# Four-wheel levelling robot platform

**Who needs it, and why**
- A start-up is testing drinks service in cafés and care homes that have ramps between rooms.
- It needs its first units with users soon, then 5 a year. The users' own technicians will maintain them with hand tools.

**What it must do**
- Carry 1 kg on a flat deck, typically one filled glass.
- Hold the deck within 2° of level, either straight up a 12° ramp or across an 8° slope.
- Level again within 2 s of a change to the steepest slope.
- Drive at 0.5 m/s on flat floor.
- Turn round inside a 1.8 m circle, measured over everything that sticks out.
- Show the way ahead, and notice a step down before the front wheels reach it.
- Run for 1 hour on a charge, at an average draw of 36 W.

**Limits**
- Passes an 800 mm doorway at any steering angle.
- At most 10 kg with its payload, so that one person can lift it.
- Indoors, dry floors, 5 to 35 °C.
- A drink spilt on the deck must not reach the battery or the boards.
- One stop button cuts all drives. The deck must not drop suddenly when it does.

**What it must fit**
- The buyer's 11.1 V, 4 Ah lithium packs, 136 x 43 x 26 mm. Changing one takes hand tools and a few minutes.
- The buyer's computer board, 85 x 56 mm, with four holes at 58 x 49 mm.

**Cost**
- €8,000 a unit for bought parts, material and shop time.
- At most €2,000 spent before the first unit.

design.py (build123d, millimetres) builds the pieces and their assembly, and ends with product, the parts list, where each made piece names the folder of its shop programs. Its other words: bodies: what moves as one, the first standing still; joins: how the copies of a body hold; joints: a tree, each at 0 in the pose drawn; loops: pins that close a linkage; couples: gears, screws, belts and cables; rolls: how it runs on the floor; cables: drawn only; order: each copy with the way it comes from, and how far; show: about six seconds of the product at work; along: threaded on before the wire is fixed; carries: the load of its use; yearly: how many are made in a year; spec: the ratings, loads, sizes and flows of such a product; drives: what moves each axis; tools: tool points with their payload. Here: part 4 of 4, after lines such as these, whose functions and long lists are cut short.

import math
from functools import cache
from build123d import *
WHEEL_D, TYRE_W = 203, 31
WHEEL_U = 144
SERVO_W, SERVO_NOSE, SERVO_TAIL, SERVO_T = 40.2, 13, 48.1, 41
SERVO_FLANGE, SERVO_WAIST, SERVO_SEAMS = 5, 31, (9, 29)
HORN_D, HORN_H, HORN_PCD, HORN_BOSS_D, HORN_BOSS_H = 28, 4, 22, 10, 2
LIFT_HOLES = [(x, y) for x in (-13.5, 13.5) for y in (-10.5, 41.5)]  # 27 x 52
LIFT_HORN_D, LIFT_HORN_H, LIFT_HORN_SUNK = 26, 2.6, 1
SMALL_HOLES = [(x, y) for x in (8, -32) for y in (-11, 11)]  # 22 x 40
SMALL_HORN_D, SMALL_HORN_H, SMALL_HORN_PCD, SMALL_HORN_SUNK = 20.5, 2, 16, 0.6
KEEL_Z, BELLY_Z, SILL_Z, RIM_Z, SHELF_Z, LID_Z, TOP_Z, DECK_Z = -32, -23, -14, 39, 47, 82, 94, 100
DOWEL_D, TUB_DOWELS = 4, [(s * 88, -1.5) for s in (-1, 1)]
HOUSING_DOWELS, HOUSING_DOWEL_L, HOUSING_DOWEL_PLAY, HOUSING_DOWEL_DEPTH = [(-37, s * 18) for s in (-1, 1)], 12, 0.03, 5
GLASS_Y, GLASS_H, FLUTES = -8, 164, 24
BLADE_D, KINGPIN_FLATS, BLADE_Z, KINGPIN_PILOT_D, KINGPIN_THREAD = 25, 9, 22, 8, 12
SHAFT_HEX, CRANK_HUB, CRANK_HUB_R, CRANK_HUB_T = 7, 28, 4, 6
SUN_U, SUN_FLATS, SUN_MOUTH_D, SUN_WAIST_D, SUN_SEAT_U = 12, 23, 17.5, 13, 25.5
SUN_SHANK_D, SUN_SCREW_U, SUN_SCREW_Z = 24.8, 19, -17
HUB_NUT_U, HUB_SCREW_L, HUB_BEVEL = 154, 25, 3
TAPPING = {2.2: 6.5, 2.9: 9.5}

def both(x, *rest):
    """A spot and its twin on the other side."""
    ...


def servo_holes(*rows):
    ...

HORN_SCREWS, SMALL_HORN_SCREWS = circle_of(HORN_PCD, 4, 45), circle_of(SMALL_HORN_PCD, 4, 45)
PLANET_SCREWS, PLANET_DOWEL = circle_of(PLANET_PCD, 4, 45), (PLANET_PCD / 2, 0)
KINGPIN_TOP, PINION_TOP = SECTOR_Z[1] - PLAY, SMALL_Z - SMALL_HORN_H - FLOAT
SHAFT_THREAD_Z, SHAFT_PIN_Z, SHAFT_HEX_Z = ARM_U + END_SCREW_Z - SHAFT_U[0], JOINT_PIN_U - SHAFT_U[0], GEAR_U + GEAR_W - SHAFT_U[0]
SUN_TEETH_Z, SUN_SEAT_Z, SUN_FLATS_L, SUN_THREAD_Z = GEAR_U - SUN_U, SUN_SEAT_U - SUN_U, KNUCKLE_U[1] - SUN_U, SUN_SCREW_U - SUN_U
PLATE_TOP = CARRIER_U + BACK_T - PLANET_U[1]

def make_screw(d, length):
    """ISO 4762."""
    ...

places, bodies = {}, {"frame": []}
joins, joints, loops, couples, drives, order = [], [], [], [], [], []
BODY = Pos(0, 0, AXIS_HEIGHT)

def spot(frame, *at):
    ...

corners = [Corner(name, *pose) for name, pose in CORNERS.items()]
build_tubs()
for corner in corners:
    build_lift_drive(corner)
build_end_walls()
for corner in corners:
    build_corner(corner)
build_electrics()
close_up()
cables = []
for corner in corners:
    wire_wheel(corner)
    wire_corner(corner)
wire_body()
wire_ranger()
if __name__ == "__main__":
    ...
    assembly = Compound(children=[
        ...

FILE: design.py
        *[at * make_screw(3, 60) for at in places["Screw M3x60"]],  # Screw M3x60
        *[at * make_screw(4, 8) for at in places["Screw M4x8"]],  # Screw M4x8
        *[at * make_screw(4, 14) for at in places["Screw M4x14"]],  # Screw M4x14
    ])


def printed(*names):
    return {name: {"folder": name.lower().replace(" ", "_"), "material": "PLA", "finish": "white plastic"} for name in names}


def machined(name, material, finish, **more):
    return {name: {"folder": name.lower().replace(" ", "_"), "material": material, "finish": finish, **more}}


def bought(what, material, finish, grams, **more):
    return {"bought": what, "material": material, "finish": finish, "grams": grams, **more}


def tapped(d, pitch, start, end, spots):
    return [{"male": False, "d": d, "pitch": pitch, "from": [x, y, start], "to": [x, y, end]} for x, y in spots]


def cross_thread(d, pitch, start, end):
    return [{"male": False, "d": d, "pitch": pitch, "from": list(start), "to": list(end)}]


WHEEL_SERVO = "bus servo MX-64 class, at 11.1 V: 200:1 spur gears, 5.5 N m, 58 rpm, 3.9 A, multi-turn magnetic encoder, driver inside"
LIFT_SERVO = "bus servo XM540 class, at 11.1 V: 273:1 spur gears, 10 N m, 28 rpm, 4.2 A, aluminium case, multi-turn magnetic encoder, driver with current limit inside"
SMALL_SERVO = "bus servo XM430 class, at 11.1 V: 353:1 spur gears, 3.8 N m, 43 rpm, 2.1 A, magnetic encoder, driver with current limit inside"
JOINT = "universal joint 8 x 16 x 48, plain bearings, 8 N m"
WHEEL = "wheel 8 x 1 1/4 inch, five spokes, seats for 28 mm bearings, with ribbed pneumatic tyre"
STRIP = "addressable LED strip 5 V 1.5 W, 10 wide, 30 LEDs a metre, self-adhesive"
RANGER_NAME = "ultrasonic distance sensor HC-SR04, 5 V 15 mA"
STOP = "latching emergency stop switch for a 22 mm hole, red mushroom head, 1 NC, 10 A"
THIN_BEARING = "ball bearing 6705-ZZ, 25 x 32 x 4, 1.1 kN"
FLANGED_BEARINGS = {"Pinion": ("flanged ball bearing F695-ZZ, 5 x 13 x 4, 1.08 kN", (0.7, 2.1)),
                    "Tang": ("flanged ball bearing MF148-ZZ, 8 x 14 x 4, 0.82 kN", (0.7, 1.7))}  # with the grams of their rings
RINGS = ("inner ring", "outer ring")
CASE_THREADS = tapped(2.5, 0.45, 0, -SERVO_FLANGE, servo_holes(0, 1, 2)) + tapped(2.5, 0.45, -SERVO_T, SERVO_FLANGE - SERVO_T, servo_holes(0, 1, 2))

pieces = {
    **printed("End tub", "Middle tub", "Front wall", "Rear wall", "Ledge", "Shelf", "Housing", "Lid", "Deck lug", "Front deck", "Rear deck",
              "Middle cover", "Front tray", "Middle tray", "Rear tray", "Nose", "Knuckle", "Collar", "Arm case", "Arm cover", "Planet disc",
              "Carrier back", "Carrier frame", "Hub", "Hub cap"),
    **machined("Kingpin", "aluminium 7075-T6", "aluminium", threads=tapped(4, 0.7, KINGPIN_TOP, KINGPIN_TOP - KINGPIN_THREAD + 2, [(0, 0)])),
    **machined("Sun gear", "aluminium 7075-T6", "aluminium",
               threads=cross_thread(4, 0.7, (0, -SUN_SHANK_D / 2, SUN_THREAD_Z), (0, -SUN_MOUTH_D / 2, SUN_THREAD_Z))),
    **machined("Carrier plate", "aluminium 7075-T6", "aluminium", threads=tapped(3, 0.5, 0, PLATE_TOP, PLANET_SCREWS)),
    **{name: entry for piece in ("Lower pin", "Pinion driver", "Drive hub", "Crank hub", "Planet gear", "Planet washer", "Gear spacer",
                                 "Thin spacer", "Spindle", "Wheel axle", "Wheel spacer")
       for name, entry in machined(piece, "aluminium 7075-T6", "aluminium").items()},
    **machined("Idler gear", "brass C360", "brass"),
    **machined("Steering pinion", "steel C45", "steel"),
    **machined("Steering sector", "steel C45", "steel"),
    **machined("Pinion slider", "alloy steel 42CrMo4", "steel"),
    **machined("Drive dog", "steel C45", "steel"),
    **machined("Lift stub", "steel C45", "steel"),
    **machined("Lift shaft", "steel C45", "steel", threads=cross_thread(3, 0.5, *both(SHAFT_HEX / 2, 0, SHAFT_THREAD_Z))),
    **machined("Power board", "FR4", "green plastic"),
    "Wheel servo": bought(WHEEL_SERVO, "pa6", "black plastic", 114, threads=CASE_THREADS),
    "Wheel servo horn": bought(WHEEL_SERVO, "aluminium", "aluminium", 12, threads=tapped(2.5, 0.45, HORN_H, 0.2, HORN_SCREWS)),
    "Lift servo": bought(LIFT_SERVO, "aluminium", "black plastic", 155, threads=tapped(2.5, 0.45, 0, -5, LIFT_HOLES)),
    "Lift servo horn": bought(LIFT_SERVO, "aluminium", "aluminium", 10, threads=tapped(2.5, 0.45, LIFT_HORN_H, -LIFT_HORN_SUNK, HORN_SCREWS)),
    "Steering servo": bought(SMALL_SERVO, "aluminium", "black plastic", 77, threads=tapped(2.5, 0.45, 0, 5, SMALL_HOLES)),
    "Steering servo horn": bought(SMALL_SERVO, "aluminium", "aluminium", 5, threads=tapped(2, 0.4, -SMALL_HORN_H, SMALL_HORN_SUNK, SMALL_HORN_SCREWS)),
    "Joint yoke": bought(JOINT, "steel", "steel", 18),
    "Joint cross": bought(JOINT, "steel", "steel", 5),
    "Rim": bought(WHEEL, "pa6", "black plastic", 130),
    "Tyre": bought(WHEEL, "rubber", "black rubber", 160),
    **{f"{kind} bearing {ring}": {"bought": f"BEARING {size}"} for ring in RINGS
       for kind, size in (("Steering", 6901), ("Shaft", 688), ("Crank", 698), ("Wheel", 6902))},
    **{f"Arm bearing {ring}": bought(THIN_BEARING, "steel", "steel", grams) for ring, grams in zip(RINGS, (2.8, 4.2))},
    **{f"{kind} bearing {ring}": bought(what, "steel", "steel", grams) for kind, (what, masses) in FLANGED_BEARINGS.items() for ring, grams in zip(RINGS, masses)},
    **{name: {"bought": "ISO4762 " + name.split()[1], "finish": "stainless steel"} for name in places if name.startswith("Screw")},
    "Screw M2x4": bought("low head socket cap screw M2 x 4, head 3.8 x 1.3, DIN 7984 style, A2", "stainless steel", "stainless steel", 0.2,
                         threads=[{"male": True, "d": 2, "pitch": 0.4, "from": [0, 0, 0], "to": [0, 0, -4]}]),
    **{f"Tapping screw {d}": {"bought": f"TAPPING {d}x{length}"} for d, length in TAPPING.items()},
    "Nut M3": {"bought": "ISO4032 M3"},
    "Lock nut": {"bought": "ISO10511 M4"},
    "Button screw": {"bought": f"ISO7380 M3x{HUB_SCREW_L}", "finish": "stainless steel"},
    "Insert": {"bought": "INSERT M3x5"},
    "Tub dowel": {"bought": "ISO2338 4x8"},
    "Housing dowel": {"bought": f"ISO2338 {DOWEL_D}x{HOUSING_DOWEL_L}"},
    "Idler pin": {"bought": "ISO2338 6x20"},
    "Deck pin": {"bought": "ISO2338 6x24"},
    "Plate dowel": {"bought": "ISO2338 3x10"},
    "Sector washer": bought("large or penny washer ISO7093 M4, 12 x 1, zinc steel", "mild steel", "zinc steel", 0.77),
    "Joint pin": bought("slotted spring pin ISO 8752 3 x 16, heavy duty, 6.32 kN", "spring steel", "blackened steel", 0.53, flexible=True),
    "Circlip": bought("shaft circlip DIN 471 15 x 1, groove 14.3 x 1.1", "spring steel", "blackened steel", 0.72),
    "LED strip": bought(STRIP, "pet", "#dfe0ea plastic", 3, flexible=True),
    "Lead sleeve": bought("adhesive-lined heat-shrink sleeve, 10 wide", "pvc", "black plastic", 0.2),
    "Splice sleeve": bought("heat-shrink sleeve, 2.4 x 10", "pvc", "black plastic", 0.1, flexible=True),
    "Webcam": bought("USB webcam 720p, 5 V 0.2 A, with microphone", "abs", "#2b303a plastic", 45),
    "Ranger": bought(RANGER_NAME, "FR4", "#161c33 plastic", 4.5),
    "Ranger can": bought(RANGER_NAME, "aluminium", "aluminium", 2),
    "Receiver": bought("radio receiver 2.4 GHz, serial output, 5 V 50 mA", "abs", "black plastic", 16),
    "Battery": bought("lithium polymer battery 3S 11.1 V 4 Ah 25C, with 60 A protection and balancing board and thermistor, XT60 lead", "pvc", "#27406e plastic", 310),
    "Battery strap": bought("hook and loop strap 20 x 200", "fabric", "black fabric", 4, flexible=True),
    "Computer": bought("single-board computer Raspberry Pi 4, 5 V 3 A, with heat sink", "FR4", "green plastic", 52),
    "Balance sensor": bought("six-axis inertial sensor module, I2C, 5 V 10 mA", "FR4", "blue plastic", 3),
    "Converter": bought("step-down converter module 12 V to 5 V 5 A", "FR4", "blue plastic", 24),
    "Bus adapter": bought("USB to TTL half-duplex bus adapter, 5 V 50 mA", "abs", "dark grey plastic", 9),
    "Stop button": bought(STOP, "pa6", "black plastic", 14, threads=[{"male": True, "d": 22, "pitch": 1.5, "from": [0, 0, -13], "to": [0, 0, -0.5]}]),
    "Stop button head": bought(STOP, "pa6", "red plastic", 9),
    "Stop button nut": bought(STOP, "pa6", "grey plastic", 4, threads=tapped(22, 1.5, -6, 0, [(0, 0)])),
    "Stop button contacts": bought(STOP, "pa6", "grey plastic", 17),
    "Main switch": {"bought": "SWITCH rocker", "finish": "black plastic"},
    "Charge socket": {"bought": "JACK 5.5x2.1", "finish": "black plastic"},
    "Socket nut": {"bought": "ISO4035 M8x1"},
    "Cable tie": bought("cable tie 2.5 x 100, nylon, 80 N", "pa66", "black plastic", 0.3, flexible=True),
    "Glass": bought("stemmed glass, 164 high", "acrylic", "clear", 75, prop=True),
}
LANDING = [270 - c.angle for c in corners[:2]]


def stance(seconds, roll, steer=0, front_right=LANDING[0], rear_right=LANDING[1], left=0):
    """A step of the show. The rear wheels steer against the front ones."""
    move = {c.lift: angle for c, angle in zip(corners, (front_right, rear_right, left, left))}
    move |= {c.steer: -c.end * steer for c in corners}
    for c in corners[:2]:
        move[c.drive] = -round(math.degrees(2 * (roll + WHEEL_U * math.radians(move[c.steer])) / WHEEL_D), 1)
    return {"move": {**move, "roll": roll}, "seconds": seconds}


product = {
    "name": "Four-wheel levelling platform",
    "yearly": 5,
    "pieces": pieces,
    "bodies": bodies,
    "joins": joins,
    "joints": joints,
    "loops": loops,
    "couples": couples,
    "drives": drives,
    "tools": [{"on": "Middle cover-1", "at": spot(BODY, 0, GLASS_Y, DECK_Z), "payload_kg": 1}],
    "carries": [{"on": ["Middle cover-1"], "newtons": 10}],
    "rolls": {"along": [0, -1, 0], "wheels": [[corners[2].drive, "Tyre-3"], [corners[3].drive, "Tyre-4"]]},
    # Rails
    #   Battery, 11.1 V, 60 A: XT60 plug. It is charged in place, at 12.6 V and 2 A, through the socket in the rear wall and a 3 A fuse.
    #   Right and left servo rail, 11.1 V, 16.2 A at peak each: a 20 A fuse, a 30 A relay, then a MOSFET that starts the rail softly.
    #     Main switch and stop button lie in series with the coils and with the MOSFETs' gates, so either cuts all twelve drives twice over.
    #     A dropped relay puts 1 ohm across its rail, which brakes the motors: the body sinks at about 50 mm/s instead of falling.
    #   Switched rail, 11.1 V, 5 A: from the battery through its own fuse and the main switch to the controller, the 5 V regulator and the converter.
    #   5 V, 2 A, from the regulator: LED strips, balance sensor, ranger, receiver.
    #   5 V, 5 A, from the converter: computer, and by USB the webcam and the bus adapter.
    # Loads
    #   Each servo holds its own driver and encoder; there are no holding brakes or fans. The computer commands them through the bus adapter.
    #   It lowers the body before it shuts down on a flat battery, or on a servo at 50 C.
    #   Each servo has its own fuse, 10 A plug and three cores of 0.5 mm2: lift 2.8 A on a 4 A fuse, steering 1.4 A on 2.5 A, wheel 3.9 A on 4 A.
    #     The gears keep each carrier upright, so the wheels' white wires swing with the crank and never wind up.
    #   LED strips: three cores each, from controller pins A0 to A3. Balance sensor: I2C, A4 and A5. Receiver: D2. Ranger: D3 and D4.
    #   Main switch, stop button and charge socket: two cores each. The controller reads the switched and the left rail on A6 and A7, and reports by USB.
    "cables": cables,
    "order": order,
    "show": [
        stance(0.4, 40, rear_right=LANDING[1] - LANDING[0], front_right=0),
        stance(1, 220),
        stance(0.7, 220, steer=25),
        stance(1.3, 220, steer=-25),
        stance(0.7, 220),
        stance(0.8, 320, front_right=LANDING[0] - 90, rear_right=LANDING[1] - 90),
        stance(0.8, 420),
        stance(0.8, 520, left=90),
        stance(0.8, 620),
    ],
    "spec": {
        "grams": 7000,
        "volts": 11.1, "watts": 36, "run_hours": 1,
        # With its payload, on two diagonal wheels: 44 N at the crank, and the tyre's grip of 26.5 N, which acts 144 from the steering axis.
        # On four wheels a lift holds 1.1 N m.
        "loads": [{"joint": corners[0].lift, "newton_metres": 2.2}, {"joint": corners[0].drive, "newton_metres": 2.7},
                  {"joint": corners[0].steer, "newton_metres": 3.8}],
    },
}
